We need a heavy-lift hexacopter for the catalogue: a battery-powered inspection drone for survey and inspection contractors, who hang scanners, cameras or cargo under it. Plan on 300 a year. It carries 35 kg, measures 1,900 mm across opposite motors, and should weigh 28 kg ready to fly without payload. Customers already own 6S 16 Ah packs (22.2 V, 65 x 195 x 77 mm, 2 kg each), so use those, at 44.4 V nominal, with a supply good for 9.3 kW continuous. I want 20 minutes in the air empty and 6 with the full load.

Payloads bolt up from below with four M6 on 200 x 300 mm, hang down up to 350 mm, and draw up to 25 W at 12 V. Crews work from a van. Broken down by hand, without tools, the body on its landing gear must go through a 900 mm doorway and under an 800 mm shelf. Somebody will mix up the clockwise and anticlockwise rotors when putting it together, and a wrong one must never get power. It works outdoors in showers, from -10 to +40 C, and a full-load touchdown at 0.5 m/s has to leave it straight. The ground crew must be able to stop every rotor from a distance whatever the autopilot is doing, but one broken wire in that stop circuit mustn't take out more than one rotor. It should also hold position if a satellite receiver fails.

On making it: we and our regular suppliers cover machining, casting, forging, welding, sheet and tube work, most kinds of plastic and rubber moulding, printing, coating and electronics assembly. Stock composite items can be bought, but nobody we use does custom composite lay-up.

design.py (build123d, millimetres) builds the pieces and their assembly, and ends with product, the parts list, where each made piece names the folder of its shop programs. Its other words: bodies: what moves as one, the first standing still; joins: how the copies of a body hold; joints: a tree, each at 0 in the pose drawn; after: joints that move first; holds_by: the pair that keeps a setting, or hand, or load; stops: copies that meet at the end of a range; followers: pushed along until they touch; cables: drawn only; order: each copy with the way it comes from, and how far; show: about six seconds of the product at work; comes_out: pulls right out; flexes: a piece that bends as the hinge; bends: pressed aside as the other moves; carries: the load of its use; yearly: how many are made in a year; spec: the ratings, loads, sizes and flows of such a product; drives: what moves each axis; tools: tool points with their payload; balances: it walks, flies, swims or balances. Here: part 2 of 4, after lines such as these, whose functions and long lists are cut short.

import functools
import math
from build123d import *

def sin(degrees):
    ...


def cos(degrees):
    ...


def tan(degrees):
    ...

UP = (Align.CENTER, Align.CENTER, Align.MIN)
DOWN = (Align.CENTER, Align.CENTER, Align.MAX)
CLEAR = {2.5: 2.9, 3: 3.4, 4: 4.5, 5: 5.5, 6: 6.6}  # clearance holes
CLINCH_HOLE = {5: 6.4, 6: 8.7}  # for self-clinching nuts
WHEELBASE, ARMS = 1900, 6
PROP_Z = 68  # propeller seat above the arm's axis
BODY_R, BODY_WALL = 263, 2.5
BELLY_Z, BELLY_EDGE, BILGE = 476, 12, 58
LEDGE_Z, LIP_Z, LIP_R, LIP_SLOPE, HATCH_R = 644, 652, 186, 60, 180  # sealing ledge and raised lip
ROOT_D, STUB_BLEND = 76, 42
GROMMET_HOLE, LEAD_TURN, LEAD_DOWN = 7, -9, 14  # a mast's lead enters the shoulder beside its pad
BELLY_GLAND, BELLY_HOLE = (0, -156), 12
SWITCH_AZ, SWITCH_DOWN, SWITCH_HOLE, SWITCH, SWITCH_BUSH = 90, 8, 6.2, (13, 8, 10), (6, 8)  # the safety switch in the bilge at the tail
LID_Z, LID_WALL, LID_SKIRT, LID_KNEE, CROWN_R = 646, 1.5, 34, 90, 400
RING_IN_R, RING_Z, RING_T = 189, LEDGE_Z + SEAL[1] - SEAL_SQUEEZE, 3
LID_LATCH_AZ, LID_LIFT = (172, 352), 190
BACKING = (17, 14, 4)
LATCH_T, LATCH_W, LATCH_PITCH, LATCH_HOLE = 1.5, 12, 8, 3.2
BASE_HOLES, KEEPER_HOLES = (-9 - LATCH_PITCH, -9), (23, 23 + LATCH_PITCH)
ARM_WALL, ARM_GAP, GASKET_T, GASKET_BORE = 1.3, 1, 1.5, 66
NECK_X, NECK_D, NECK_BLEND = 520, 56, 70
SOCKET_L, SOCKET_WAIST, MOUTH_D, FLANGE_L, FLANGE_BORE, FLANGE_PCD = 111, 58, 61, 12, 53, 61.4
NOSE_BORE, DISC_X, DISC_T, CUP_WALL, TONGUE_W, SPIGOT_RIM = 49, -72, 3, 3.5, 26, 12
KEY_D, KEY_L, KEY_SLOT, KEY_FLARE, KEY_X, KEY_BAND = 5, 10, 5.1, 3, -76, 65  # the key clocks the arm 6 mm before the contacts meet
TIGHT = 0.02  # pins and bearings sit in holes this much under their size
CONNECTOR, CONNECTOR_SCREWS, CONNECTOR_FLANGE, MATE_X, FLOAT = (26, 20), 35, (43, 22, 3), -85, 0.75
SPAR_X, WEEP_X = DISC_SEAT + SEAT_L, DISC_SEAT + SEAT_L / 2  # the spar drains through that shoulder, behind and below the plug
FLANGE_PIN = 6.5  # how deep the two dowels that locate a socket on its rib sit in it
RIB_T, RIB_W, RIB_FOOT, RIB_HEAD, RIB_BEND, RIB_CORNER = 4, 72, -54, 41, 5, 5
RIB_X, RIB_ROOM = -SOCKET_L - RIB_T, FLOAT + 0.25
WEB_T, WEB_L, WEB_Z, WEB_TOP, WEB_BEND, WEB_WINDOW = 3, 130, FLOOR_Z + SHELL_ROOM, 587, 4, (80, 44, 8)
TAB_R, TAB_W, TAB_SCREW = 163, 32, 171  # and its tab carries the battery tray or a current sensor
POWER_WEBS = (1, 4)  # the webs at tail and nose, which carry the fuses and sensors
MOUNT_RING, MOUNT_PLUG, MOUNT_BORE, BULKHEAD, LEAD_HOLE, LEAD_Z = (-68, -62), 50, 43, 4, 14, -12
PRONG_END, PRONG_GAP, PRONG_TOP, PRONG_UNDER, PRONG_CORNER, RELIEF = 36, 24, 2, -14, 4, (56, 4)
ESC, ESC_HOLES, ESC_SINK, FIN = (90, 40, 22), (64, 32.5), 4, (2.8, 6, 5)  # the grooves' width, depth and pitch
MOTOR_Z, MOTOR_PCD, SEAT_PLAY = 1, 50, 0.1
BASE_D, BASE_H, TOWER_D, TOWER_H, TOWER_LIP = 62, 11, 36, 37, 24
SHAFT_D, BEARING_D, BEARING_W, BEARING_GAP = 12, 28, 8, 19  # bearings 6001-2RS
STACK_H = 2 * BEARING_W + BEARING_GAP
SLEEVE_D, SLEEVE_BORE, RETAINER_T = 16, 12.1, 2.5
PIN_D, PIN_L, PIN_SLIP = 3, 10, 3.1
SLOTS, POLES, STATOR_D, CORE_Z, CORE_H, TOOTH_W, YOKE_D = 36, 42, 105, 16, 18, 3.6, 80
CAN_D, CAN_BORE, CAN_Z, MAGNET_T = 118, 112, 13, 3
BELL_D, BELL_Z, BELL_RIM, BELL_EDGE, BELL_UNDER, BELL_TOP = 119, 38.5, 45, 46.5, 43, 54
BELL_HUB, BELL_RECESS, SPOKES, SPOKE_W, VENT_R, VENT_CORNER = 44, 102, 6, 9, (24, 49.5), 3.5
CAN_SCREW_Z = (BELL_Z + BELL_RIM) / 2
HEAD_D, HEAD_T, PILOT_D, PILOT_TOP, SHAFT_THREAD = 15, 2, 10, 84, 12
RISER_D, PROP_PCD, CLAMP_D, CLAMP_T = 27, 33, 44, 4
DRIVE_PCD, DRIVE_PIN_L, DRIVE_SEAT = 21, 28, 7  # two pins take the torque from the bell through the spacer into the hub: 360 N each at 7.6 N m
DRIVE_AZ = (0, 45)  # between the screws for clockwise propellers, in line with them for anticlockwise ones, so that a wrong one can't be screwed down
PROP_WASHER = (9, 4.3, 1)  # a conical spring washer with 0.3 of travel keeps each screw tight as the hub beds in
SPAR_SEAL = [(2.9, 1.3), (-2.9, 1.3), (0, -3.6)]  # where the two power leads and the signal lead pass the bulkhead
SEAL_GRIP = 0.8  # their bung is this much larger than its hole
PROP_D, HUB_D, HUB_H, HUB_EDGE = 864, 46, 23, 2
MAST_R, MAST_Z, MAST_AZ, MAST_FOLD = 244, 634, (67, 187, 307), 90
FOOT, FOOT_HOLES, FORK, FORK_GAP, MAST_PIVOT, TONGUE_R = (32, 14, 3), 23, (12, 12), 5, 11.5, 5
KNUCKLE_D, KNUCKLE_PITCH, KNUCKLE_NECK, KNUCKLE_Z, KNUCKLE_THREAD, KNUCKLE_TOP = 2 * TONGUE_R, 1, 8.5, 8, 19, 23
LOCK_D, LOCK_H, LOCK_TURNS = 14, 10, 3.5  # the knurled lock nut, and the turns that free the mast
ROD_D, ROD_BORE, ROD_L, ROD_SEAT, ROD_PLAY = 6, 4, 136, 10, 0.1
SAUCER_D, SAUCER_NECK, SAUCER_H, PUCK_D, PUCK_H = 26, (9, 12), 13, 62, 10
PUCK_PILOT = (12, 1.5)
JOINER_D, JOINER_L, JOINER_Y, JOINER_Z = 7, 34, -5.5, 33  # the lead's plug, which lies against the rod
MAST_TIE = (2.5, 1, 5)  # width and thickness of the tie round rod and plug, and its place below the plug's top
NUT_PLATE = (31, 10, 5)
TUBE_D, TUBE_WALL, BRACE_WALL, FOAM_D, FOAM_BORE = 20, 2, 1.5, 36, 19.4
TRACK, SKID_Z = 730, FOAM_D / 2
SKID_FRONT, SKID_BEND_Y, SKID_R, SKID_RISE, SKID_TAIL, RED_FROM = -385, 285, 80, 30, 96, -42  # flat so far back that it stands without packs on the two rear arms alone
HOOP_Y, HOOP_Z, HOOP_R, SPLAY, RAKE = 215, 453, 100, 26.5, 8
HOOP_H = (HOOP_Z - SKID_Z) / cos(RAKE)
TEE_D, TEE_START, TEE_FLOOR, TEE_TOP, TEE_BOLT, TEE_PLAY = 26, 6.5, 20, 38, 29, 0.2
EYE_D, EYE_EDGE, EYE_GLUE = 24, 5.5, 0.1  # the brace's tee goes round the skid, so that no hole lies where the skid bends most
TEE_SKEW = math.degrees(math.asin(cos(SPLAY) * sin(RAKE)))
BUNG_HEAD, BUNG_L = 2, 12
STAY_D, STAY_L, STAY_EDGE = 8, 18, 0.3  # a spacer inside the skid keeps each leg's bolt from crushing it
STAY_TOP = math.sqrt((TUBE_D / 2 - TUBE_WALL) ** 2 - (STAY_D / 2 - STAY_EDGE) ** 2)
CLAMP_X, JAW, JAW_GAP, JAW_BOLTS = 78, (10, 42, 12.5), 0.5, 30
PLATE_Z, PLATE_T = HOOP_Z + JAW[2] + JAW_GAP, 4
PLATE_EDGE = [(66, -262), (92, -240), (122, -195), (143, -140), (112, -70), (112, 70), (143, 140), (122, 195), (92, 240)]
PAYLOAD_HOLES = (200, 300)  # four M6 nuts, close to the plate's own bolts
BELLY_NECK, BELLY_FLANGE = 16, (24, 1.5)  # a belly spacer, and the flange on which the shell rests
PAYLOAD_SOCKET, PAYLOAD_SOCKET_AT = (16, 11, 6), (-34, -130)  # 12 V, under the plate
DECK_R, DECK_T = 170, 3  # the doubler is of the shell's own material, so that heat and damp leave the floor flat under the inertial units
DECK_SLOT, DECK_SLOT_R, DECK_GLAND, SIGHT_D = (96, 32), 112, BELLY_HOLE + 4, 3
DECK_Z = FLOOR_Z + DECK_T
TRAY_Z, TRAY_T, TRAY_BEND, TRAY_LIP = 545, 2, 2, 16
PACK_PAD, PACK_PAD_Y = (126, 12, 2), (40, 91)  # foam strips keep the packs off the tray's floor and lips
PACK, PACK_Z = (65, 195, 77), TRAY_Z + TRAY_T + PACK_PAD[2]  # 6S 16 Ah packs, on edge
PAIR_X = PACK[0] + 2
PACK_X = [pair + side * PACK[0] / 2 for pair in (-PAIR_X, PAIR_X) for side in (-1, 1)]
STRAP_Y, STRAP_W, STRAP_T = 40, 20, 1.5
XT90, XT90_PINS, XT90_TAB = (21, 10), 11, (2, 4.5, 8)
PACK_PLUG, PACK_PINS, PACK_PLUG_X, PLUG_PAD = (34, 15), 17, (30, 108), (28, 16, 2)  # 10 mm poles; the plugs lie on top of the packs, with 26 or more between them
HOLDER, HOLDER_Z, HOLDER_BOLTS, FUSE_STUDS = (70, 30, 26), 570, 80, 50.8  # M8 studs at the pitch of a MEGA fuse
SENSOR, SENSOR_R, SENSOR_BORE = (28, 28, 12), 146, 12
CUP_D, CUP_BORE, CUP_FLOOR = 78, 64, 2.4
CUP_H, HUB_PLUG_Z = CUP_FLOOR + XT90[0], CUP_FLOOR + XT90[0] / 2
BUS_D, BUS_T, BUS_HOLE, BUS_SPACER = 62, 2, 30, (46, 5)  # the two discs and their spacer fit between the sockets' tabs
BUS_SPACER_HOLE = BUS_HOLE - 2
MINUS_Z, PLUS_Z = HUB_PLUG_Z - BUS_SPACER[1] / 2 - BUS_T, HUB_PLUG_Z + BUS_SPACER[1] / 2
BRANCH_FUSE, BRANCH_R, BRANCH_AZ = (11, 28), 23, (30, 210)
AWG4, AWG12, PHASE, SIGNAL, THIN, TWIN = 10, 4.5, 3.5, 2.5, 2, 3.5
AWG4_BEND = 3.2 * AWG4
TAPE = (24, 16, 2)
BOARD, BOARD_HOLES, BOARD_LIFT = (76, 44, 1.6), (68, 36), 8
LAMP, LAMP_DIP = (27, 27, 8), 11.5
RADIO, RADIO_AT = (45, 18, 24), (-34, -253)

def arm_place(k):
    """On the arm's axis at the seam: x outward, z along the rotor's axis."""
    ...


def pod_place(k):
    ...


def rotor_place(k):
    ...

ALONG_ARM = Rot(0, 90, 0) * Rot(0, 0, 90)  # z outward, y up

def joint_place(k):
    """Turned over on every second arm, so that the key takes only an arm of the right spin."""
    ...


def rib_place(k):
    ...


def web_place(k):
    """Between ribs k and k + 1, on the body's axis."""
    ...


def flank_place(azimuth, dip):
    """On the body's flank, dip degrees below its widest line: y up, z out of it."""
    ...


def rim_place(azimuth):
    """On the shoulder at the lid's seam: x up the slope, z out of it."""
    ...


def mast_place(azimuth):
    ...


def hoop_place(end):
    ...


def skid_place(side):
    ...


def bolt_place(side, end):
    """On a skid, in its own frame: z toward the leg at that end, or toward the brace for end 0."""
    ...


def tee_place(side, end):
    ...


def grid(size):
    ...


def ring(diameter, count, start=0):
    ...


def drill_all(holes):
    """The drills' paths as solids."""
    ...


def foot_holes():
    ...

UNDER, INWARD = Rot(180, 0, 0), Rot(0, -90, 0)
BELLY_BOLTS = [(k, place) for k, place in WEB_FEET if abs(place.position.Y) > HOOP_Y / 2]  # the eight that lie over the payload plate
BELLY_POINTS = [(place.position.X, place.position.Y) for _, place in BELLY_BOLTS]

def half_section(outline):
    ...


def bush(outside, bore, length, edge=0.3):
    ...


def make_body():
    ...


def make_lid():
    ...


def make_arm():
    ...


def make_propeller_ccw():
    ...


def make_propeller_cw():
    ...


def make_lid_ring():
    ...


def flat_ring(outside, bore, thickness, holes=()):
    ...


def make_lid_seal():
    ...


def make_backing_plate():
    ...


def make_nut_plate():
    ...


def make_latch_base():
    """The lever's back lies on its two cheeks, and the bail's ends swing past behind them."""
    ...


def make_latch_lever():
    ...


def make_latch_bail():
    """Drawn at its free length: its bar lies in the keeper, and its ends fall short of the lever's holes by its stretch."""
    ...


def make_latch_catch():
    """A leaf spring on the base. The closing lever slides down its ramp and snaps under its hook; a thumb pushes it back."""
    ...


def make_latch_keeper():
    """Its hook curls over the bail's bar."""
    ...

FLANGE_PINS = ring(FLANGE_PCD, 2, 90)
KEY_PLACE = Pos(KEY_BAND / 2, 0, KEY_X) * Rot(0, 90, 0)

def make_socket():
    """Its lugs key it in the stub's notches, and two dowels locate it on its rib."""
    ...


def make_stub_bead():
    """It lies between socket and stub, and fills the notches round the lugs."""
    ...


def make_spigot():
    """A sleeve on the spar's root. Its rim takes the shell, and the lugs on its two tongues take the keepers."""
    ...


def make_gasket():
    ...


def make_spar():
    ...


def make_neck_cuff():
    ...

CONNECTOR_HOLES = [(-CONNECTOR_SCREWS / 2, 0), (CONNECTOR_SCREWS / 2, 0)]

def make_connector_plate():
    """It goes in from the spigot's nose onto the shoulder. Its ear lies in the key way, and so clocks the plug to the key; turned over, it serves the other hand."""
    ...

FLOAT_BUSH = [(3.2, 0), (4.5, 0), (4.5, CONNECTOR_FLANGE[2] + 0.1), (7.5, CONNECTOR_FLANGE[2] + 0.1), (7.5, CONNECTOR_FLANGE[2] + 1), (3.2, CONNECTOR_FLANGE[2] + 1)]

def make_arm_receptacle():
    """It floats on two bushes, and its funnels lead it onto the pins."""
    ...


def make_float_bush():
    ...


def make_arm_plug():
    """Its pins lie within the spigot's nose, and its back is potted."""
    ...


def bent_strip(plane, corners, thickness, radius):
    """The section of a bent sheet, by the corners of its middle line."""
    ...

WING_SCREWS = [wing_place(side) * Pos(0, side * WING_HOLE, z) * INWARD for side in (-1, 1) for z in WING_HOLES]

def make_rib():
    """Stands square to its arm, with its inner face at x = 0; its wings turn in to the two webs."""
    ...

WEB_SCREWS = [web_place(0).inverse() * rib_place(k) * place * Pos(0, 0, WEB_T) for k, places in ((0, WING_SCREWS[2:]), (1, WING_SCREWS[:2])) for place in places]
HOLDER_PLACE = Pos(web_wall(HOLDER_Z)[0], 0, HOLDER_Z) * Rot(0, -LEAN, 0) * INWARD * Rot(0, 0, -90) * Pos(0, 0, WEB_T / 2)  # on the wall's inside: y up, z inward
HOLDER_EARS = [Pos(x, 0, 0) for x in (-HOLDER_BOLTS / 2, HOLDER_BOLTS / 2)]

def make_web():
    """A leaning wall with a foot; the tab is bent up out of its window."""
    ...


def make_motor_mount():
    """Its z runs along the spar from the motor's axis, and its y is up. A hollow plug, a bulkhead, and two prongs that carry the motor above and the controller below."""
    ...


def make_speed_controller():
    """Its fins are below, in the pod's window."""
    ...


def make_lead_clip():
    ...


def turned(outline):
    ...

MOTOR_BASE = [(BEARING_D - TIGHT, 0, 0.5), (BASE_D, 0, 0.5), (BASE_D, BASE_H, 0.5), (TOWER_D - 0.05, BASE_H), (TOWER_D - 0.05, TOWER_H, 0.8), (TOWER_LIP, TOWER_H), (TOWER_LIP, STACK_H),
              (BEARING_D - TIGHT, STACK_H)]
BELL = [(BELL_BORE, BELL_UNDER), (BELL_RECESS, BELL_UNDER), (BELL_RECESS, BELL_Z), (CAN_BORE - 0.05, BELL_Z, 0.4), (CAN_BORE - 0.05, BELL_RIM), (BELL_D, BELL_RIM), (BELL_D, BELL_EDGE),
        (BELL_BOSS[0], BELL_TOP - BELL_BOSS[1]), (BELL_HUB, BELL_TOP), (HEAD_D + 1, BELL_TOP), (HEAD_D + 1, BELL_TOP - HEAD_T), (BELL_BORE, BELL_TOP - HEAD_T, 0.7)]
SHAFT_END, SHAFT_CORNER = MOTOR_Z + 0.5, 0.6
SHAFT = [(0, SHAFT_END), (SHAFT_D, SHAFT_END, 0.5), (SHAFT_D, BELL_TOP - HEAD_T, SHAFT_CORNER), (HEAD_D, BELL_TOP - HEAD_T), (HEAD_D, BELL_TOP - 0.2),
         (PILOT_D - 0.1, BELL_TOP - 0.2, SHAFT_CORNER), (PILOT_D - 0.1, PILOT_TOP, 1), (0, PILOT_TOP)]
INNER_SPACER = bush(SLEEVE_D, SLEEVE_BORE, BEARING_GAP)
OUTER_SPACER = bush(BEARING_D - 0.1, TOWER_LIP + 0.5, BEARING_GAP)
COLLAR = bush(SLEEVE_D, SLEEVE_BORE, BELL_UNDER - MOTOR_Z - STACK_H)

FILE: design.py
RETAINER = bush(SLEEVE_D, CLEAR[5], RETAINER_T)
RISER = bush(RISER_D, PILOT_D, PROP_Z - BELL_TOP, 0.5)
PROP_CLAMP = [(PILOT_D, 0, 0.3), (CLAMP_D, 0, 0.3), (CLAMP_D, CLAMP_T, 1), (PILOT_D, CLAMP_T, 0.3)]
DRIVE_SEATS = [(Pos(x, y, BELL_TOP), PIN_D - TIGHT, DRIVE_SEAT + 1) for turn in DRIVE_AZ for x, y in ring(DRIVE_PCD, 2, turn)]  # one bell serves both hands
DRIVE_HOLES = [(Pos(x, y, PROP_Z - BELL_TOP), PIN_SLIP, PROP_Z - BELL_TOP + 1) for x, y in ring(DRIVE_PCD, 2)]


def can_screw_places(radius):
    return [Rot(0, 0, 360 / SPOKES * k) * Pos(radius, 0, CAN_SCREW_Z) * Rot(0, 90, 0) for k in range(SPOKES)]


def make_motor_base():
    with BuildPart() as base:
        revolve(half_section(MOTOR_BASE), Axis.Z)
        with Locations(*[(x, y, BASE_H) for x, y in ring(MOTOR_PCD, 4, 45)]):
            Hole(4 / 2)
        with Locations((MOTOR_PCD / 2, 0, BASE_H)):
            Hole((PIN_D - TIGHT) / 2)
    return base.part


def bell_vent():
    """One of the openings between the spokes."""
    with BuildSketch() as vents:
        Circle(VENT_R[1])
        Circle(VENT_R[0], mode=Mode.SUBTRACT)
        with PolarLocations(BELL_D / 4, SPOKES):
            Rectangle(BELL_D / 2, SPOKE_W, mode=Mode.SUBTRACT)
        fillet(vents.vertices(), VENT_CORNER)
    return vents.faces().sort_by_distance((BELL_D * cos(180 / SPOKES), BELL_D * sin(180 / SPOKES)))[0]


def make_motor_bell():
    vent = bell_vent()
    with BuildPart() as bell:
        revolve(half_section(BELL), Axis.Z)
        extrude([Rot(0, 0, 360 / SPOKES * k) * vent for k in range(SPOKES)], BELL_TOP + 1, dir=(0, 0, 1), mode=Mode.SUBTRACT)
        with Locations(*[(x, y, BELL_TOP) for x, y in ring(PROP_PCD, 4, 45)]):
            Hole(4 / 2)
        add(drill_all([(p, 2.5, 8) for p in can_screw_places(CAN_BORE / 2)] + DRIVE_SEATS), mode=Mode.SUBTRACT)
    return bell.part


def make_motor_shaft():
    with BuildPart() as shaft:
        revolve(half_section(SHAFT), Axis.Z)
        with Locations((0, 0, SHAFT_END)):
            Cylinder(5 / 2, SHAFT_THREAD, align=UP, mode=Mode.SUBTRACT)
            Cylinder(4.2 / 2, SHAFT_THREAD + 3, align=UP, mode=Mode.SUBTRACT)
    return shaft.part


def make_inner_spacer():
    return turned(INNER_SPACER)


def make_outer_spacer():
    return turned(OUTER_SPACER)


def make_thrust_collar():
    return turned(COLLAR)


def make_retainer():
    return turned(RETAINER)


def make_prop_spacer():
    with BuildPart() as spacer:
        revolve(half_section(RISER), Axis.Z)
        add(drill_all(DRIVE_HOLES), mode=Mode.SUBTRACT)
    return spacer.part


def make_prop_clamp():
    with BuildPart() as clamp:
        revolve(half_section(PROP_CLAMP), Axis.Z)
        with Locations(*[(x, y, CLAMP_T) for x, y in ring(PROP_PCD, 4, 45)]):
            Hole(CLEAR[4] / 2)
    return clamp.part


def make_stator_core():
    hub = MOTOR_Z + BASE_H
    with BuildPart() as core:
        with BuildSketch(Plane.XY.offset(CORE_Z)):
            Circle(YOKE_D / 2)
            with PolarLocations((YOKE_D + STATOR_D) / 4 - 1, SLOTS):
                Rectangle((STATOR_D - YOKE_D) / 2, TOOTH_W)
            with PolarLocations(STATOR_D / 2 - 1.1, SLOTS):
                Rectangle(2, 2 * TOOTH_W)
            Circle(YOKE_D / 2 - 5, mode=Mode.SUBTRACT)
        extrude(amount=CORE_H)
        with BuildSketch(Plane.XY.offset(hub)):
            Circle(YOKE_D / 2 - 4.5)
            Circle(TOWER_D / 2, mode=Mode.SUBTRACT)
            with Locations((MOTOR_PCD / 2, 0)):
                Circle(PIN_D / 2 + 0.03, mode=Mode.SUBTRACT)
            with PolarLocations(MOTOR_PCD / 2 + 2, 6, 30):
                Circle(5, mode=Mode.SUBTRACT)
        extrude(amount=12)
    return core.part


WINDING_Z = CORE_Z - 5


def make_stator_winding():
    with BuildPart() as coil:
        with BuildSketch(Plane.YZ.offset(YOKE_D / 2 + 1)):
            with Locations((0, CORE_Z + CORE_H / 2)):
                Rectangle(6.8, CORE_H + 6)
                Rectangle(TOOTH_W + 0.2, CORE_H + 0.2, mode=Mode.SUBTRACT)
        extrude(amount=9)
        chamfer(coil.edges().filter_by(Axis.X).group_by(Axis.Z)[-1], 1.8)
    with BuildPart() as winding:
        with BuildSketch(Plane.XY.offset(WINDING_Z)):
            Circle(YOKE_D / 2 + 8)
            Circle(YOKE_D / 2 + 2, mode=Mode.SUBTRACT)
        extrude(amount=2.5)  # the ring that links the coils
        with PolarLocations(0, SLOTS):
            add(coil.part)
    return winding.part


def make_magnet_ring():
    with BuildPart() as can:
        with BuildSketch(Plane.XY.offset(CAN_Z)):
            Circle(CAN_D / 2)
            Circle(CAN_BORE / 2, mode=Mode.SUBTRACT)
        extrude(amount=BELL_RIM - CAN_Z)
        with BuildSketch(Plane.XY.offset(CORE_Z)):
            with PolarLocations(CAN_BORE / 2 - MAGNET_T / 2 + 0.1, POLES):
                Rectangle(MAGNET_T + 0.2, 6.5)
        extrude(amount=CORE_H)
        add(drill_all([(p, CLEAR[2.5], 4) for p in can_screw_places(CAN_D / 2)]), mode=Mode.SUBTRACT)
    return can.part


def make_bearing_inner():
    return flat_ring(17.1, SHAFT_D, BEARING_W)


def make_bearing_outer():
    return flat_ring(BEARING_D, 17.7, BEARING_W)


# Masts
def make_mast_base():
    with BuildPart() as base:
        with BuildSketch():
            SlotOverall(FOOT[0], FOOT[1], rotation=90)
        extrude(amount=FOOT[2])
        with BuildSketch():
            RectangleRounded(*FORK, 2)
        extrude(amount=MAST_PIVOT + TONGUE_R)
        with Locations((0, 0, MAST_PIVOT - TONGUE_R)):
            Box(FORK[0], FORK_GAP, 2 * TONGUE_R, align=UP, mode=Mode.SUBTRACT)
        with Locations(*[(0, y, FOOT[2]) for y in (-FOOT_HOLES / 2, FOOT_HOLES / 2)]):
            Hole(CLEAR[3] / 2)
        add(drill_all([(FORK_SCREW, CLEAR[3], FORK[1] / 2), (FORK_SCREW, 3, FORK[1] + 1)]), mode=Mode.SUBTRACT)
    return base.part


FORK_SCREW = Pos(0, -FORK[1] / 2, MAST_PIVOT) * Rot(90, 0, 0)
TONGUE_T, PIVOT_HOLE = FORK_GAP - 0.1, 3.2
KNUCKLE = [(0, -TONGUE_R), (KNUCKLE_D, -TONGUE_R), (KNUCKLE_D, KNUCKLE_THREAD), (KNUCKLE_NECK, KNUCKLE_THREAD + 1), (KNUCKLE_NECK, KNUCKLE_TOP), (ROD_D + ROD_PLAY, KNUCKLE_TOP),
           (ROD_D + ROD_PLAY, KNUCKLE_TOP - ROD_SEAT), (0, KNUCKLE_TOP - ROD_SEAT)]
LOCK = [(KNUCKLE_D, 0), (LOCK_D, 0, 0.3), (LOCK_D, LOCK_H, 1.2), (KNUCKLE_D, LOCK_H)]
SAUCER = [(ROD_D + ROD_PLAY, 0), (SAUCER_NECK[0], 0), (SAUCER_NECK[1], SAUCER_H - 6), (SAUCER_D, SAUCER_H - 1.5), (SAUCER_D, SAUCER_H), (PUCK_PILOT[0] - 0.1, SAUCER_H),
          (PUCK_PILOT[0] - 0.1, SAUCER_H + PUCK_PILOT[1], 0.4), (0, SAUCER_H + PUCK_PILOT[1]), (0, ROD_SEAT), (ROD_D + ROD_PLAY, ROD_SEAT)]


def make_mast_knuckle():
    """Its origin is the pivot. The square heel stops the mast upright; the round side lets it fold outward."""
    with BuildPart() as knuckle:
        revolve(half_section(KNUCKLE), Axis.Z)
        with Locations(*[(0, side * (TONGUE_T + KNUCKLE_D) / 2, KNUCKLE_Z) for side in (-1, 1)]):
            Box(2 * KNUCKLE_D, KNUCKLE_D, KNUCKLE_Z + TONGUE_R, align=DOWN, mode=Mode.SUBTRACT)
        with BuildSketch(Plane.XZ):
            Rectangle(KNUCKLE_D, KNUCKLE_D, align=(Align.MIN, Align.MAX))
            Circle(TONGUE_R, mode=Mode.SUBTRACT)
            Circle(PIVOT_HOLE / 2)
        extrude(amount=TONGUE_R, both=True, mode=Mode.SUBTRACT)
    return knuckle.part


def make_mast_nut():
    """Screwed down onto the fork, it locks the mast upright."""
    return turned(LOCK)


def make_lead_plug():
    with BuildPart() as plug:
        revolve(half_section([(0, 0), (JOINER_D, 0, 1.8), (JOINER_D, JOINER_L, 1.8), (0, JOINER_L)]), Axis.Z)
        with Locations((0, -JOINER_Y, 0)):
            Cylinder(ROD_D / 2 + 0.03, JOINER_L, align=UP, mode=Mode.SUBTRACT)
    return plug.part


def make_mast_tie():
    with BuildPart() as tie:
        with BuildSketch():
            Circle(ROD_D / 2)
            with Locations((0, JOINER_Y)):
                Circle(JOINER_D / 2)
            offset(amount=MAST_TIE[1])
            with Locations((0, ROD_D / 2)):
                Rectangle(4, 3.5, align=(Align.CENTER, Align.MIN))
            Circle(ROD_D / 2, mode=Mode.SUBTRACT)
            with Locations((0, JOINER_Y)):
                Circle(JOINER_D / 2, mode=Mode.SUBTRACT)
        extrude(amount=MAST_TIE[0])
    return tie.part


def make_mast_rod():
    return flat_ring(ROD_D, ROD_BORE, ROD_L)


def make_mast_saucer():
    return turned(SAUCER)


def make_receiver_puck():
    with BuildPart() as puck:
        Cylinder(PUCK_D / 2, PUCK_H, align=UP)
        fillet(puck.edges().sort_by(Axis.Z)[-1], 6.5)
        fillet(puck.edges().sort_by(Axis.Z)[0], 3)
        Cylinder(PUCK_PILOT[0] / 2, PUCK_PILOT[1] + 0.2, align=UP, mode=Mode.SUBTRACT)
    return puck.part


# Landing gear
def swept_tube(path, outside, bore):
    with BuildPart() as tube:
        with BuildSketch(Plane(path @ 0, z_dir=path % 0)):
            Circle(outside / 2)
            Circle(bore / 2, mode=Mode.SUBTRACT)
        sweep(path=path)
    return tube.part


def cross_bolt(place, diameter):
    """Where a tee's cross bolt enters a round of that diameter."""
    return place * Pos(diameter / 2, 0, TEE_BOLT) * Rot(0, 90, 0)


HOOP_HOLES = [(hoop_place(1).inverse() * cross_bolt(tee_place(side, 1), TUBE_D), CLEAR[4], TUBE_D + 1) for side in (-1, 1)]
HOOP_FOOT = (TRACK / 2 - TEE_FLOOR * sin(SPLAY), TEE_FLOOR * cos(SPLAY) - HOOP_H)


def make_hoop():
    knee = TRACK / 2 - HOOP_H * tan(SPLAY)
    with BuildLine(Plane.XZ) as path:
        FilletPolyline((-HOOP_FOOT[0], HOOP_FOOT[1]), (-knee, 0), (knee, 0), HOOP_FOOT, radius=HOOP_R)
    tube = swept_tube(path.wire(), TUBE_D, TUBE_D - 2 * TUBE_WALL)
    with BuildPart() as hoop:
        add(tube)
        add(drill_all(HOOP_HOLES), mode=Mode.SUBTRACT)
    return hoop.part


def skid_path(start, short=0):
    with BuildLine(Plane.YZ) as path:
        Line((start, 0), (SKID_BEND_Y, 0))
        JernArc((SKID_BEND_Y, 0), (1, 0), SKID_R, SKID_RISE)
        PolarLine((SKID_BEND_Y + SKID_R * sin(SKID_RISE), SKID_R * (1 - cos(SKID_RISE))), SKID_TAIL - short, SKID_RISE)
    return path.wire()


SKID_TIP = Pos(0, SKID_BEND_Y, SKID_R) * Rot(SKID_RISE, 0, 0) * Pos(0, SKID_TAIL - BUNG_HEAD, -SKID_R) * Rot(-90, 0, 0)
SKID_NOSE = Pos(0, SKID_FRONT + BUNG_HEAD, 0) * Rot(90, 0, 0)


def skid_holes(side):
    return [(bolt_place(side, end) * turn * Pos(0, 0, TUBE_D / 2), diameter, 4) for end in (-1, 1) for turn, diameter in ((Rot(), CLEAR[5]), (UNDER, STAY_D + 0.2))]


STAY = bush(STAY_D, 5.2, STAY_L, STAY_EDGE)


def make_skid_spacer():
    return turned(STAY)


def skid(side):
    tube = swept_tube(skid_path(SKID_FRONT + BUNG_HEAD, BUNG_HEAD), TUBE_D, TUBE_D - 2 * TUBE_WALL)
    with BuildPart() as runner:
        add(tube)
        add(drill_all(skid_holes(side)), mode=Mode.SUBTRACT)
    return runner.part


def make_left_skid():
    return skid(-1)


def make_right_skid():
    return skid(1)


TEE_WINDOW, BOLT_WINDOW = TEE_D - 1, 10


def sleeve_holes(side, ends):
    """A window for each tee, and a smaller one opposite for a leg's bolt. The brace's window runs on to the sleeve's end."""
    window = lambda place: (place * Pos(0, 0, FOAM_D / 2 + 2), TEE_WINDOW, FOAM_D / 2 + 2 - TEE_START)
    second = lambda end: ((skid_place(side) * bolt_place(side, end) * UNDER * Pos(0, 0, FOAM_D / 2), BOLT_WINDOW, FOAM_D / 2 - 5) if end
                          else window(Pos(0, TEE_WINDOW / 2, 0) * tee_place(side, 0)))
    return [hole for end in ends for hole in (window(tee_place(side, end)), second(end))]


def sleeve(side, path, ends):
    tube = swept_tube(path, FOAM_D, FOAM_BORE)
    with BuildPart() as foam:
        add(tube)
        for place, diameter, depth in sleeve_holes(side, ends):
            with Locations(skid_place(side).inverse() * place):
                Cylinder(diameter / 2, depth, align=DOWN, mode=Mode.SUBTRACT)
                with Locations(Pos(0, 0, -depth) * UNDER):
                    Cone(diameter / 2, 0, diameter / 2 / tan(59), align=UP, mode=Mode.SUBTRACT)  # the drill's point
    return foam.part


def make_left_black_sleeve():
    return sleeve(-1, Line((0, SKID_FRONT, 0), (0, RED_FROM, 0)), (-1, 0))


def make_right_black_sleeve():
    return sleeve(1, Line((0, SKID_FRONT, 0), (0, RED_FROM, 0)), (-1, 0))


def make_left_red_sleeve():
    return sleeve(-1, skid_path(RED_FROM), (1,))


def make_right_red_sleeve():
    return sleeve(1, skid_path(RED_FROM), (1,))


BRACE_L = TRACK - 2 * TEE_FLOOR
BRACE_HOLES = [(Pos(TUBE_D / 2, 0, z) * Rot(0, 90, 0), CLEAR[4], TUBE_D + 1) for z in (TEE_BOLT - TEE_FLOOR, BRACE_L - TEE_BOLT + TEE_FLOOR)]


def make_brace():
    return flat_ring(TUBE_D, TUBE_D - 2 * BRACE_WALL, BRACE_L, BRACE_HOLES)


TEE_SOCKET = [(TUBE_D + TEE_PLAY, TEE_TOP, 0.4), (TUBE_D + TEE_PLAY, TEE_FLOOR), (0, TEE_FLOOR)]
LEG_TEE = [(0, TEE_START), (TEE_D, TEE_START, 0.5), (TEE_D, TEE_TOP, 1), *TEE_SOCKET]
BRACE_TEE = [(0, -EYE_D / 2), (EYE_D, -EYE_D / 2, EYE_EDGE), (EYE_D, TEE_TOP, 0.5), *TEE_SOCKET]
EYE = (Rot(90, 0, 0) * Pos(0, 0, EYE_D / 2), TUBE_D + EYE_GLUE, EYE_D + 1)


def make_leg_tee():
    """Its origin lies on the skid's axis: a saddle below, a socket above."""
    with BuildPart() as fitting:
        revolve(half_section(LEG_TEE), Axis.Z)
        Cylinder(TUBE_D / 2, 2 * TEE_D, rotation=(90 + TEE_SKEW, 0, 0), mode=Mode.SUBTRACT)
        Cylinder(5 / 2, 2 * (TEE_FLOOR + 2), rotation=(TEE_SKEW, 0, 0), mode=Mode.SUBTRACT)
        add(drill_all([(cross_bolt(Location(), TEE_D), CLEAR[4], TEE_D + 1)]), mode=Mode.SUBTRACT)
    return fitting.part


def make_brace_tee():
    with BuildPart() as fitting:
        revolve(half_section(BRACE_TEE), Axis.Z)
        add(drill_all([EYE, (cross_bolt(Rot(0, 0, 90), EYE_D), CLEAR[4], EYE_D + 1)]), mode=Mode.SUBTRACT)
    return fitting.part


BUNG_D = TUBE_D - 2 * TUBE_WALL - 0.2
BUNG = [(0, -BUNG_L), (BUNG_D, -BUNG_L, 1), (BUNG_D, 0), (TUBE_D - 0.2, 0), (TUBE_D - 0.2, BUNG_HEAD, 0.5), (0, BUNG_HEAD)]


def make_skid_plug():
    return turned(BUNG)


def make_clamp_jaw():
    """Half of a hoop's clamp; its origin is the hoop's axis, and the two halves stay a gap apart."""
    with BuildPart() as jaw:
        with Locations((0, 0, JAW_GAP)):
            Box(*JAW, align=UP)
        fillet(jaw.edges().filter_by(Axis.X).group_by(Axis.Z)[-1], 1)
        Cylinder(TUBE_D / 2, JAW[0], rotation=(0, 90, 0), mode=Mode.SUBTRACT)
        with Locations(*[(0, y, JAW_GAP + JAW[2]) for y in (-JAW_BOLTS / 2, JAW_BOLTS / 2)]):
            Hole(CLEAR[5] / 2)
    return jaw.part


CLAMPS = grid((2 * CLAMP_X, 2 * HOOP_Y))
CLAMP_BOLTS = [(x, y + step) for x, y in CLAMPS for step in (-JAW_BOLTS / 2, JAW_BOLTS / 2)]


def make_payload_plate():
    """The clamp bolts are screwed tight into it from above, and then stand as studs."""
    with BuildPart() as plate:
        with BuildSketch() as outline:
            Polygon(*PLATE_EDGE, *[(-x, y) for x, y in PLATE_EDGE[::-1]], align=None)
            fillet(outline.vertices(), 8)
            RectangleRounded(176, 236, 24, mode=Mode.SUBTRACT)
            with GridLocations(0, 364, 1, 2):
                RectangleRounded(76, 80, 14, mode=Mode.SUBTRACT)
            for points, diameter in ((BELLY_POINTS, CLEAR[5]), (CLAMP_BOLTS, 5), (grid(PAYLOAD_HOLES), CLINCH_HOLE[6])):
                with Locations(*points):
                    Circle(diameter / 2, mode=Mode.SUBTRACT)
        extrude(amount=PLATE_T)
    return plate.part


BELLY_GAP, SPACER_L = BELLY_Z - PLATE_Z - PLATE_T, WEB_Z - PLATE_Z - PLATE_T
SPACER = [(CLEAR[5], 0, 0.3), (BELLY_NECK, 0, 0.3), (BELLY_NECK, BELLY_GAP - BELLY_FLANGE[1]), (BELLY_FLANGE[0], BELLY_GAP - BELLY_FLANGE[1]), (BELLY_FLANGE[0], BELLY_GAP),
          (BELLY_NECK, BELLY_GAP), (BELLY_NECK, SPACER_L, 0.3), (CLEAR[5], SPACER_L, 0.3)]


def make_belly_spacer():
    """Its neck passes the belly, so that the bolt clamps metal only, and bears on the web's foot right up to the bend."""
    return turned(SPACER)


def make_payload_socket():
    with BuildPart() as socket:
        Box(*PAYLOAD_SOCKET, align=DOWN)
        with Locations((-PAYLOAD_SOCKET[0] / 2, 0, -PAYLOAD_SOCKET[2] / 2)):
            Box(12, PAYLOAD_SOCKET[1] - 2, PAYLOAD_SOCKET[2] - 2, mode=Mode.SUBTRACT)
    return socket.part


# Inside the body
UNITS = {  # size, azimuth and radius on the floor, and the places of its foam pads
    "Flight controller": ((42, 64, 20), 330, 128, (-22, 0, 22)), "Video link": ((48, 68, 21), 150, 128, (-24, 24)), "Power module": ((34, 51, 14), 270, 118, (-16, 16)),
    "Inertial unit": ((27, 34, 20), 30, 146, (-8.5, 8.5)), "Stop module": ((26, 38, 14), 330, 84, (-9, 9))}


def unit_place(name, turn=0):
    return Rot(0, 0, UNITS[name][1] + turn) * Pos(UNITS[name][2], 0, DECK_Z + TAPE[2])


FLOOR_UNITS = {"Flight controller-1": unit_place("Flight controller"), "Video link-1": unit_place("Video link"), "Power module-1": unit_place("Power module"),
               "Inertial unit-1": unit_place("Inertial unit"), "Inertial unit-2": unit_place("Inertial unit", 180), "Stop module-1": unit_place("Stop module")}
SIGHT_HOLES = [place * Pos(x, y, 0) for name, place in FLOOR_UNITS.items() for x, y in grid(UNITS[name[:-2]][0])]


def make_floor_doubler():
    """It stiffens the floor under the hub and the avionics; a sight hole marks each corner of each unit."""
    with BuildPart() as deck:
        with BuildSketch():
            Circle(DECK_R)
            with PolarLocations(DECK_SLOT_R, ARMS):
                SlotOverall(*DECK_SLOT, mode=Mode.SUBTRACT)
            with Locations(BELLY_GLAND):
                Circle(DECK_GLAND / 2, mode=Mode.SUBTRACT)
            with Locations(*[(p.position.X, p.position.Y) for p in SIGHT_HOLES]):
                Circle(SIGHT_D / 2, mode=Mode.SUBTRACT)
        extrude(amount=DECK_T)
    return deck.part


ENDS = [Rot(0, 0, turn) for turn in (0, 180)]  # one string of packs is wired to the tail, and one to the nose
TRAY_W, TRAY_FLAT = 2 * (PAIR_X + PACK[0]), PACK[1] / 2 + 0.5
TRAY_EAR = [(TRAY_W / 2, 56), (163, 72), (150, 95), (TRAY_W / 2, 95)]
TABS = [web_place(k) * Pos(TAB_SCREW, 0, 0) for k in range(ARMS)]
TRAY_SCREWS = [place for k, place in enumerate(TABS) if k not in POWER_WEBS]

def tray_floor(length):
    """The tray's floor with its four ears, windows and strap slots."""
    with BuildSketch() as floor:
        side = [(x, -y) for x, y in TRAY_EAR[::-1]] + TRAY_EAR
        Polygon(*side, *[(-x, y) for x, y in side[::-1]], align=None)
        fillet(floor.vertices().filter_by(lambda v: abs(v.X) > TRAY_W / 2 + 1 or abs(v.Y) < TRAY_EAR[1][1]), 8)
        Rectangle(TRAY_W, length)
        with GridLocations(0, 2 * STRAP_Y, 1, 2):
            SlotCenterToCenter(STRAP_W + 1, 2 * (PAIR_X - PACK[0]), rotation=90, mode=Mode.SUBTRACT)
        with Locations(*[(x, 0) for x in PACK_X]):
            RectangleRounded(48, 64, 10, mode=Mode.SUBTRACT)
            with GridLocations(0, 136, 1, 2):
                RectangleRounded(48, 40, 10, mode=Mode.SUBTRACT)
        with Locations(*[(p.position.X, p.position.Y) for p in TRAY_SCREWS]):
            Circle(CLEAR[5] / 2, mode=Mode.SUBTRACT)
    return floor.sketch


def make_battery_tray():
    """No lead passes it or is fixed to it: four screws free it. Its two lips stiffen it and hold the packs' ends."""
    floor, wall = tray_floor(2 * TRAY_FLAT), TRAY_FLAT + TRAY_BEND + TRAY_T / 2
    lips = [bent_strip(Plane.YZ, [(end * (TRAY_FLAT - 1), TRAY_T / 2), (end * wall, TRAY_T / 2), (end * wall, TRAY_LIP)], TRAY_T, TRAY_BEND) for end in (-1, 1)]
    with BuildPart() as tray:
        extrude(floor, TRAY_T, dir=(0, 0, 1))
        for lip in lips:
            extrude(lip, TRAY_W / 2, both=True)
    return tray.part


def rounded_box(size, radius):
    with BuildPart() as case:
        with BuildSketch():
            RectangleRounded(size[0], size[1], radius)
        extrude(amount=size[2])
    return case.part


def make_battery():
    with BuildPart() as pack:
        Box(*PACK, align=UP)
        fillet(pack.edges().filter_by(Axis.Y), 5)
    return pack.part


def make_battery_strap():
    high = PACK_Z + PACK[2] - TRAY_Z
    with BuildPart() as strap:
        with BuildSketch(Plane.XZ):
            with Locations((0, high / 2)):
                RectangleRounded(2 * PACK[0] + 2 * STRAP_T, high + 2 * STRAP_T, STRAP_T)
                Rectangle(2 * PACK[0], high, mode=Mode.SUBTRACT)
        extrude(amount=STRAP_W / 2, both=True)
    return strap.part


XT90_L, XT90_NOSE = 20, 10


def power_socket(size, tabs):
    """Its mouth is at z = 0 and its back below."""
    with BuildPart() as socket:
        with BuildSketch():
            RectangleRounded(*size, 1.5)
        extrude(amount=-XT90_L)
        with BuildSketch():
            RectangleRounded(size[0] - 2, size[1] - 2, 1)
        extrude(amount=-XT90_NOSE, mode=Mode.SUBTRACT)
        if tabs:
            with Locations(*[(x, 0, -XT90_L) for x in (-XT90_PINS / 2, XT90_PINS / 2)]):
                Box(*XT90_TAB, align=DOWN)
    return socket.part


def make_battery_socket():
    return power_socket(PACK_PLUG, False)


def make_hub_socket():
    return power_socket(XT90, True)


def power_plug(size):
    with BuildPart() as plug:
        with BuildSketch():
            RectangleRounded(*size, 1.5)
        extrude(amount=XT90_L)
        with BuildSketch():
            RectangleRounded(size[0] - 2.1, size[1] - 2.1, 1)
        extrude(amount=0.2 - XT90_NOSE)
    return plug.part


def make_power_plug():
    return power_plug(XT90)


def make_battery_plug():
    return power_plug(PACK_PLUG)


EAR_T = 3


def make_fuse_holder():
    """Its cover snaps off; the fuse and the leads' lugs are bolted to two studs under it, and the leads leave by its sides."""
    with BuildPart() as holder:
        with BuildSketch():
            RectangleRounded(HOLDER[0], HOLDER[1], 4)
        extrude(amount=HOLDER[2])
        chamfer(holder.edges().group_by(Axis.Z)[-1], 2)
        with BuildSketch():
            SlotCenterToCenter(HOLDER_BOLTS, 10)
        extrude(amount=EAR_T)
        with Locations(*[ear * Pos(0, 0, EAR_T) for ear in HOLDER_EARS]):
            Hole(CLEAR[4] / 2)
    return holder.part


def make_current_sensor():
    """The return lead runs through its window, which also guides it; its ear is screwed to a web's tab."""
    ear = TAB_SCREW - SENSOR_R
    with BuildPart() as sensor:
        with BuildSketch():
            RectangleRounded(SENSOR[0], SENSOR[1], 4)
        extrude(amount=SENSOR[2])
        with BuildSketch():
            SlotCenterPoint((ear / 2, 0), (ear, 0), 14)
        extrude(amount=EAR_T)
        with Locations((0, 0, SENSOR[2])):
            Hole(SENSOR_BORE / 2)
        with Locations((ear, 0, EAR_T)):
            Hole(CLEAR[5] / 2)
    return sensor.part


HUB_SOCKETS = [Rot(0, 0, 360 / ARMS * k) * Pos(CUP_BORE / 2 + XT90_L, 0, HUB_PLUG_Z) * Rot(0, 90, 0) for k in range(ARMS)]
BRANCH_FUSES = [Rot(0, 0, a) * Pos(BRANCH_R, 0, PLUS_Z + BUS_T) for a in BRANCH_AZ]
HUB_GATE = XT90[1] + 0.2
HUB_LEADS = {"live": (150, BRANCH_R, PLUS_Z, AWG4), "return": (90, 8, MINUS_Z, AWG4), "thin return": (0, 10, MINUS_Z, THIN)}  # azimuth, radius, disc and size, and again opposite


def make_hub_cup():
    """Each gate is filled by its socket, which is glued in, so that the cup holds the resin."""
    with BuildPart() as cup:
        Cylinder(CUP_D / 2, CUP_H, align=UP)
        with Locations((0, 0, CUP_H)):
            Hole(CUP_BORE / 2, CUP_H - CUP_FLOOR)
            with PolarLocations(CUP_D / 2, ARMS):
                Box(CUP_D / 2, HUB_GATE, CUP_H - CUP_FLOOR, align=DOWN, mode=Mode.SUBTRACT)
    return cup.part


def make_minus_disc():
    with BuildPart() as disc:
        Cylinder(BUS_D / 2, BUS_T, align=UP)
    return disc.part


def make_plus_disc():
    """The return leads reach the minus disc through its hole."""
    return flat_ring(BUS_D, BUS_HOLE, BUS_T)


def make_bus_spacer():
    return flat_ring(BUS_SPACER[0], BUS_SPACER_HOLE, BUS_SPACER[1])


def make_branch_fuse():
    """It stands on the plus disc, so that a thin lead is fused from its very start; its cap stays above the resin."""
    d, high = BRANCH_FUSE
    return turned([(0, 0), (d, 0), (d, high - 8), (d - 2, high - 8), (d - 2, high, 0.5), (0, high)])


def make_potting():
    inside = [Pos(0, 0, MINUS_Z) * make_minus_disc(), Pos(0, 0, MINUS_Z + BUS_T) * make_bus_spacer(), Pos(0, 0, PLUS_Z) * make_plus_disc(),
              *[place * make_hub_socket() for place in HUB_SOCKETS], *[place * make_branch_fuse() for place in BRANCH_FUSES]]
    with BuildPart() as resin:
        with Locations((0, 0, CUP_FLOOR)):
            Cylinder(CUP_BORE / 2 - 0.02, CUP_H - CUP_FLOOR - 1.5, align=UP)
        add(inside, mode=Mode.SUBTRACT)
        for azimuth, radius, disc, size in HUB_LEADS.values():
            with Locations(*[(x, y, disc + BUS_T) for x, y in ring(2 * radius, 2, azimuth)]):
                Cylinder(size / 2 + 0.1, CUP_H, align=UP, mode=Mode.SUBTRACT)
    return resin.part


def make_foam_tape():
    return rounded_box(TAPE, 2)


def avionics_case(size, vent=False):
    with BuildPart() as case:
        with BuildSketch():
            RectangleRounded(size[0], size[1], 3)
        extrude(amount=size[2])
        chamfer(case.edges().group_by(Axis.Z)[-1], 0.8)
        if vent:
            with Locations((0, size[1] / 5, size[2])):
                with GridLocations(3, 0, 7, 1):
                    Box(1.5, 18, 2, mode=Mode.SUBTRACT)
    return case.part


def make_flight_controller():
    return avionics_case(UNITS["Flight controller"][0])


def make_video_link():
    return avionics_case(UNITS["Video link"][0], True)


def make_power_module():
    return avionics_case(UNITS["Power module"][0])


def make_inertial_unit():
    return avionics_case(UNITS["Inertial unit"][0])


def make_stop_module():
    return avionics_case(UNITS["Stop module"][0])


BOARD_PLACE = Pos(0, 122, DECK_Z + BOARD_LIFT)


def make_supply_board():
    with BuildPart() as board:
        with BuildSketch():
            Rectangle(BOARD[0], BOARD[1])
            with Locations(*grid(BOARD_HOLES)):
                Circle(3.2 / 2, mode=Mode.SUBTRACT)
        extrude(amount=BOARD[2])
    return board.part


def make_board_post():
    with BuildPart() as post:
        Cylinder(6, 1.5, align=UP)
        Cylinder(3.2, BOARD_LIFT, align=UP)
        with Locations((0, 0, BOARD_LIFT)):
            Hole(3 / 2, BOARD_LIFT - 0.8)
    return post.part


LAMP_PLACE = flank_place(270, LAMP_DIP)


def make_status_lamp():
    with BuildPart() as lamp:
        with BuildSketch():
            RectangleRounded(LAMP[0], LAMP[1], 4)
        extrude(amount=LAMP[2])
        fillet(lamp.edges().group_by(Axis.Z)[-1], 2)
        with Locations((0, 0, LAMP[2])):
            Box(14, 14, 2, mode=Mode.SUBTRACT)
    return lamp.part


def make_lamp_lens():
    return rounded_box((14, 14, 1.5), 1)


def make_radio_receiver():
    with BuildPart() as radio:
        Box(*RADIO, align=UP)
        fillet(radio.edges().filter_by(Axis.Y), 2.5)
        with Locations((4, -RADIO[1] / 2, RADIO[2] / 2)):
            Box(24, 2, 12, mode=Mode.SUBTRACT)
    return radio.part


def grommet_rim(hole, wall):
    """Its groove takes the wall, which lies below z = 0."""
    return [(hole + 1.2, -wall - 1.5, 0.7), (hole + 1.2, -wall), (hole, -wall), (hole, 0), (hole + 3, 0), (hole + 3, 1.5, 0.7)]


def grommet(hole, bore, grip):
    """A thin skin keeps the leads off the hole's edge."""
    return turned([(bore, -BODY_WALL - 1.5), *grommet_rim(hole, BODY_WALL), (grip, 1.5), (grip, 0.9), (bore, 0.5)])


def make_spar_grommet():
    """A solid bung that keeps the pod's rain out of the spar. Each lead has a hole of its own, moulded 0.4 under its size and drawn as stretched."""
    with BuildPart() as bung:
        revolve(half_section([(0, -BULKHEAD - 1.5), *grommet_rim(LEAD_HOLE + SEAL_GRIP, BULKHEAD), (0, 1.5)]), Axis.Z)
        for spot, size in zip(SPAR_SEAL, (AWG12, AWG12, SIGNAL)):
            with Locations((*spot, 1.5)):
                Hole(size / 2)
    return bung.part


def make_mast_grommet():
    return grommet(GROMMET_HOLE, 4, 2.6)


def make_belly_grommet():
    return grommet(BELLY_HOLE, 9, 8)


def make_safety_switch():
    """Its case bears on the inside of the wall, and its bush passes through."""
    with BuildPart() as switch:
        with Locations((0, 0, -BODY_WALL - 0.1)):
            Box(*SWITCH, align=DOWN)
            Box(SWITCH[0] - 3, 0.8, SWITCH[2] + 5, align=DOWN)
            Cylinder(SWITCH_BUSH[0] / 2, SWITCH_BUSH[1], align=UP)
        Cylinder(1.5, 14.5, align=UP)
    return switch.part


def make_switch_nut():
    with BuildPart() as nut:
        with BuildSketch():
            RegularPolygon(4, 6, major_radius=False)
            Circle(SWITCH_BUSH[0] / 2, mode=Mode.SUBTRACT)
        extrude(amount=2)
    return nut.part


def make_cable_tie():
    band = flat_ring(TUBE_D + 2.4, TUBE_D, 5)
    with BuildPart() as tie:
        add(band)
        with Locations((0, -TUBE_D / 2 - 3, 0)):
            Box(6, 5, 5, align=UP)
    return tie.part


# Standard parts
def screw(size, length, button=True):
    """ISO 7380 button head or ISO 4762 cap head, bearing on z = 0."""
    head, high = {2.5: (4.7, 1.4), 3: (5.7, 1.65), 4: (7.6, 2.2), 5: (9.5, 2.75)}[size] if button else ({3: 5.5, 4: 7}[size], size)
    key = {2.5: 1.5, 3: 2, 4: 2.5, 5: 3}[size] + (0 if button else 0.5)
    crown = [(head, 0.15 * high), (0.88 * head, 0.5 * high), (0.55 * head, high)] if button else [(head, high, 0.3)]
    with BuildPart() as bolt:
        revolve(half_section([(0, -length), (size, -length, 0.12 * size), (size, 0), (head, 0), *crown, (0, high)]), Axis.Z)
        with BuildSketch(Plane.XY.offset(high)):
            RegularPolygon(key / 2, 6, major_radius=False)
        extrude(amount=-0.55 * high, mode=Mode.SUBTRACT)
    return bolt.part


def lock_nut(size):
    flats, body, high = {4: (7, 3.2, 5), 5: (8, 4.7, 6.2)}[size]
    with BuildPart() as nut:
        with BuildSketch():
            RegularPolygon(flats / 2, 6, major_radius=False)
        extrude(amount=body)
        Cylinder(0.45 * flats, high, align=UP)
        with Locations((0, 0, high)):
            Hole(size / 2)
    return nut.part


def clinch_nut(size):
    body, high = {5: (8.7, 2), 6: (11, 4)}[size]
    return turned([(size, -0.9), (CLINCH_HOLE[size], -0.9), (CLINCH_HOLE[size], 0), (body, 0), (body, high), (size, high)])


def dowel(size, length):
    return turned([(0, 0), (size, 0, size / 10), (size, length, size / 10), (0, length)])


# Where the copies stand
EACH = range(ARMS)
WHITE, RED = EACH[:4], EACH[4:]
LATCHES = [arm_place(k) * Rot(turn, 0, 0) * Pos(0, 0, ROOT_D / 2) for k in EACH for turn in (0, 180)] + [rim_place(a) for a in LID_LATCH_AZ]
BACKINGS = [rim_place(a) * Pos(sum(holes) / 2, 0, -wall - BACKING[2] - 0.06) for holes, wall in ((BASE_HOLES, BODY_WALL), (KEEPER_HOLES, LID_WALL)) for a in LID_LATCH_AZ]
ROOTS = [arm_place(k) * ALONG_ARM for k in EACH]
RIB_NUTS = [rib_place(k) * place * Pos(0, 0, -RIB_T) * UNDER for k in EACH for place in WING_SCREWS]
MASTS = [mast_place(a) for a in MAST_AZ]
PIVOTS = [place * Pos(0, 0, MAST_PIVOT) for place in MASTS]
LEGS = [(side, end) for side in (-1, 1) for end in (-1, 1)]
STAYS = [skid_place(side) * bolt_place(side, end) * Pos(0, 0, STAY_TOP - STAY_L) for side, end in LEGS]
CROSS_BOLTS = [(tee_place(side, end) * Rot(0, 0, 90 + 90 * side), TEE_D) for side, end in LEGS] + [(tee_place(side, 0) * Rot(0, 0, -90), EYE_D) for side in (-1, 1)]
CLIP_PLACE = Pos(12, -ESC[1] / 2, PRONG_UNDER - ESC[2] / 2) * Rot(90, 0, 0)
HUB = Pos(0, 0, DECK_Z)
PACK_PADS = [end * Pos(x, 0, TRAY_Z) * place for end in ENDS for x in (-PAIR_X, PAIR_X)
             for place in (*[Pos(0, y, TRAY_T) for y in PACK_PAD_Y], Pos(0, TRAY_FLAT + TRAY_BEND, TRAY_LIP - PACK_PAD[1] / 2) * Rot(90, 0, 0))]
PLUG_Z = PACK_Z + PACK[2] + PLUG_PAD[2] + PACK_PLUG[1] / 2
PACK_SOCKETS = [end * Pos(x, 0, PLUG_Z) * Rot(90, 0, 0) for end, xs in ((ENDS[1], PACK_PLUG_X[::-1]), (ENDS[0], PACK_PLUG_X)) for x in xs]  # in the packs' order
HOLDERS, SENSORS = ([web_place(k) * place for k in POWER_WEBS] for place in (HOLDER_PLACE, Pos(SENSOR_R, 0, TRAY_Z)))
SWITCH_CLIP = Pos(50, 150, DECK_Z) * Rot(0, 0, 90)
PROP_SCREWS = [rotor_place(k) * Pos(x, y, PROP_Z + HUB_H + CLAMP_T) for k in EACH for x, y in ring(PROP_PCD, 4, 45)]
PADS = [(name, place * Pos(0, y, -TAPE[2])) for name, place in FLOOR_UNITS.items() for y in UNITS[name[:-2]][3]]
TAPES = [*[place for _, place in PADS], Pos(*RADIO_AT, PLATE_Z + PLATE_T), LAMP_PLACE * Pos(0, 0, -0.3)]
TIE_X = 46
LINK_X, LINK_Y = sum(PACK_PLUG_X) / 2, XT90_L + AWG4_BEND  # the crown of the link between a string's two sockets
ON_LINK_Y, ON_LINK_Z = 8, 6  # the string's live lead lies against the link, and is tied to it
LINK_TIES = [end * Pos(LINK_X, LINK_Y + ON_LINK_Y / 2, PLUG_Z + ON_LINK_Z / 2) for end in ENDS]

if __name__ == "__main__":
    arm = make_arm()
    piece = functools.cache(lambda make, *sizes: make(*sizes))
    assembly = Compound(children=[
        Location() * make_body(),  # Body-1
        *[joint_place(k) * piece(make_socket) for k in EACH],  # Socket
        *[joint_place(k) * KEY_PLACE * Pos(0, 0, -KEY_L - 0.1) * piece(dowel, KEY_D, KEY_L) for k in EACH],  # Key pin
        *[place * Pos(x, y, FLANGE_PIN - PIN_L - SOCKET_L) * piece(dowel, PIN_D, PIN_L) for place in ROOTS for x, y in FLANGE_PINS],  # Socket pin
        *[place * piece(make_stub_bead) for place in ROOTS],  # Stub bead
        *[rib_place(k) * piece(make_rib) for k in EACH],  # Rib
        *[rib_place(k) * Pos(0, y, z) * INWARD * piece(screw, 4, 12, False) for k in EACH for y, z in ring(FLANGE_PCD, 6)],  # Socket screw
        *[place * piece(clinch_nut, 5) for place in RIB_NUTS],  # Rib nut
        *[web_place(k) * piece(make_web) for k in EACH],  # Web
        *[web_place(k) * place * piece(screw, 5, 10) for k in EACH for place in WEB_SCREWS],  # Web screw
        *[place * Pos(0, 0, TRAY_Z - WEB_T) * UNDER * piece(clinch_nut, 5) for place in TABS],  # Tab nut
        *[place * Pos(0, 0, WEB_Z + WEB_T) * piece(clinch_nut, 5) for _, place in BELLY_BOLTS],  # Foot nut
        *[place * piece(make_arm_receptacle) for place in ROOTS],  # Arm receptacle
        *[place * Pos(x, y, RIB_X) * UNDER * piece(make_float_bush) for place in ROOTS for x, y in CONNECTOR_HOLES],  # Float bush
        *[place * Pos(x, y, RIB_X - FLOAT_BUSH[-1][1]) * UNDER * piece(screw, 3, 8) for place in ROOTS for x, y in CONNECTOR_HOLES],  # Receptacle screw
        *[joint_place(k) * piece(make_spigot) for k in EACH],  # Spigot
        *[ROOTS[k] * Pos(0, 0, DISC_X + DISC_T * (k % 2)) * Rot(0, 180 * (k % 2), 0) * piece(make_connector_plate) for k in EACH],  # Connector plate
        *[place * piece(make_arm_plug) for place in ROOTS],  # Arm plug
        *[place * Pos(x, y, DISC_X - CONNECTOR_FLANGE[2]) * UNDER * piece(screw, 3, 6) for place in ROOTS for x, y in CONNECTOR_HOLES],  # Plug screw
        *[place * Pos(0, 0, ARM_GAP - GASKET_T) * piece(make_gasket) for place in ROOTS],  # Gasket
        *[place * Pos(0, 0, SPAR_X) * piece(make_spar) for place in ROOTS],  # Spar
        *[place * Pos(0, 0, NECK_X) * piece(make_neck_cuff) for place in ROOTS],  # Neck cuff
        *[arm_place(k) * arm for k in WHITE],  # White arm
        *[arm_place(k) * arm for k in RED],  # Red arm
        *[place * piece(make_latch_base) for place in LATCHES],  # Latch base
        *[place * piece(make_latch_lever) for place in LATCHES],  # Latch lever
        *[place * piece(make_latch_bail) for place in LATCHES],  # Latch bail
        *[place * piece(make_latch_catch) for place in LATCHES],  # Latch catch
        *[place * piece(make_latch_keeper) for place in LATCHES],  # Latch keeper
        *[place * Pos(x, 0, LATCH_T) * piece(screw, 3, 10) for place in LATCHES for x in BASE_HOLES],  # Latch screw
        *[place * Pos(x, 0, LATCH_T) * piece(screw, 3, 8) for place in LATCHES for x in KEEPER_HOLES],  # Keeper screw
        *[pod_place(k) * ALONG_ARM * piece(make_motor_mount) for k in EACH],  # Motor mount
        *[pod_place(k) * ALONG_ARM * Pos(0, LEAD_Z, MOUNT_RING[1]) * piece(make_spar_grommet) for k in EACH],  # Spar grommet
        *[pod_place(k) * Pos(0, 0, PRONG_UNDER - ESC[2]) * piece(make_speed_controller) for k in EACH],  # Speed controller
        *[pod_place(k) * Pos(x, y, PRONG_UNDER - ESC[2] + ESC_SINK) * UNDER * piece(screw, 3, 25, False) for k in EACH for x, y in grid(ESC_HOLES)],  # Controller screw
        *[pod_place(k) * CLIP_PLACE * piece(make_lead_clip) for k in EACH],  # Lead clip
        SWITCH_CLIP * piece(make_lead_clip),  # Lead clip-7
        *[pod_place(k) * Pos(x, y, PRONG_UNDER + RELIEF[1]) * UNDER * piece(screw, 4, 20) for k in EACH for x, y in ring(MOTOR_PCD, 4, 45)],  # Motor screw
        *[pod_place(k) * Pos(0, 0, MOTOR_Z) * piece(make_motor_base) for k in EACH],  # Motor base
        *[pod_place(k) * Pos(MOTOR_PCD / 2, 0, MOTOR_Z + BASE_H - PIN_L / 2) * piece(dowel, PIN_D, PIN_L) for k in EACH],  # Stator pin
        *[pod_place(k) * piece(make_stator_core) for k in EACH],  # Stator core
        *[pod_place(k) * piece(make_stator_winding) for k in EACH],  # Stator winding
        *[pod_place(k) * Pos(0, 0, MOTOR_Z + z) * piece(make_bearing_outer) for k in EACH for z in (0, STACK_H - BEARING_W)],  # Bearing outer ring
        *[pod_place(k) * Pos(0, 0, MOTOR_Z + z) * piece(make_bearing_inner) for k in EACH for z in (0, STACK_H - BEARING_W)],  # Bearing inner ring
        *[pod_place(k) * Pos(0, 0, MOTOR_Z + BEARING_W) * piece(make_outer_spacer) for k in EACH],  # Outer spacer
        *[pod_place(k) * Pos(0, 0, MOTOR_Z + BEARING_W) * piece(make_inner_spacer) for k in EACH],  # Inner spacer
        *[pod_place(k) * Pos(0, 0, MOTOR_Z + STACK_H) * piece(make_thrust_collar) for k in EACH],  # Thrust collar
        *[pod_place(k) * Pos(0, 0, MOTOR_Z - RETAINER_T) * piece(make_retainer) for k in EACH],  # Retainer
        *[pod_place(k) * Pos(0, 0, MOTOR_Z - RETAINER_T) * UNDER * piece(screw, 5, 12) for k in EACH],  # Retainer screw
        *[rotor_place(k) * piece(make_motor_shaft) for k in EACH],  # Motor shaft
        *[rotor_place(k) * piece(make_motor_bell) for k in EACH],  # Motor bell
        *[rotor_place(k) * piece(make_magnet_ring) for k in EACH],  # Magnet ring
        *[rotor_place(k) * place * piece(screw, 2.5, 8) for k in EACH for place in can_screw_places(CAN_D / 2)],  # Ring screw
        *[rotor_place(k) * Pos(x, y, BELL_TOP - DRIVE_SEAT) * piece(dowel, PIN_D, DRIVE_PIN_L) for k in EACH for x, y in ring(DRIVE_PCD, 2, DRIVE_AZ[k % 2])],  # Drive pin
        *[rotor_place(k) * Pos(0, 0, BELL_TOP) * Rot(0, 0, DRIVE_AZ[k % 2]) * piece(make_prop_spacer) for k in EACH],  # Propeller spacer
        *[rotor_place(k) * Pos(0, 0, PROP_Z) * piece(make_propeller_cw) for k in EACH[::2]],  # Propeller CW
        *[rotor_place(k) * Pos(0, 0, PROP_Z) * piece(make_propeller_ccw) for k in EACH[1::2]],  # Propeller CCW
        *[rotor_place(k) * Pos(0, 0, PROP_Z + HUB_H) * piece(make_prop_clamp) for k in EACH],  # Propeller clamp
        *[place * piece(flat_ring, *PROP_WASHER) for place in PROP_SCREWS],  # Propeller washer
        *[place * Pos(0, 0, PROP_WASHER[2]) * piece(screw, 4, 50, False) for place in PROP_SCREWS],  # Propeller screw
        Location() * make_lid(),  # Lid-1
        Pos(0, 0, RING_Z) * make_lid_ring(),  # Lid ring-1
        Pos(0, 0, LEDGE_Z) * make_lid_seal(),  # Lid seal-1
        *[place * piece(make_backing_plate) for place in BACKINGS],  # Backing plate
        *[place * piece(make_mast_base) for place in MASTS],  # Mast base
        *[place * Pos(0, 0, -BODY_WALL - NUT_PLATE[2]) * Rot(0, 0, 90) * piece(make_nut_plate) for place in MASTS],  # Nut plate
        *[place * Pos(0, 0, FOOT[2]) * piece(screw, 3, 10) for place in foot_holes()],  # Foot screw
        *[place * FORK_SCREW * piece(screw, 3, 12, False) for place in MASTS],  # Pivot screw
        *[place * piece(make_mast_knuckle) for place in PIVOTS],  # Mast knuckle
        *[place * Pos(0, 0, TONGUE_R) * piece(make_mast_nut) for place in PIVOTS],  # Mast nut
        *[place * Pos(0, 0, KNUCKLE_TOP - ROD_SEAT) * piece(make_mast_rod) for place in PIVOTS],  # Mast rod
        *[place * Pos(0, JOINER_Y, JOINER_Z) * piece(make_lead_plug) for place in PIVOTS],  # Lead plug
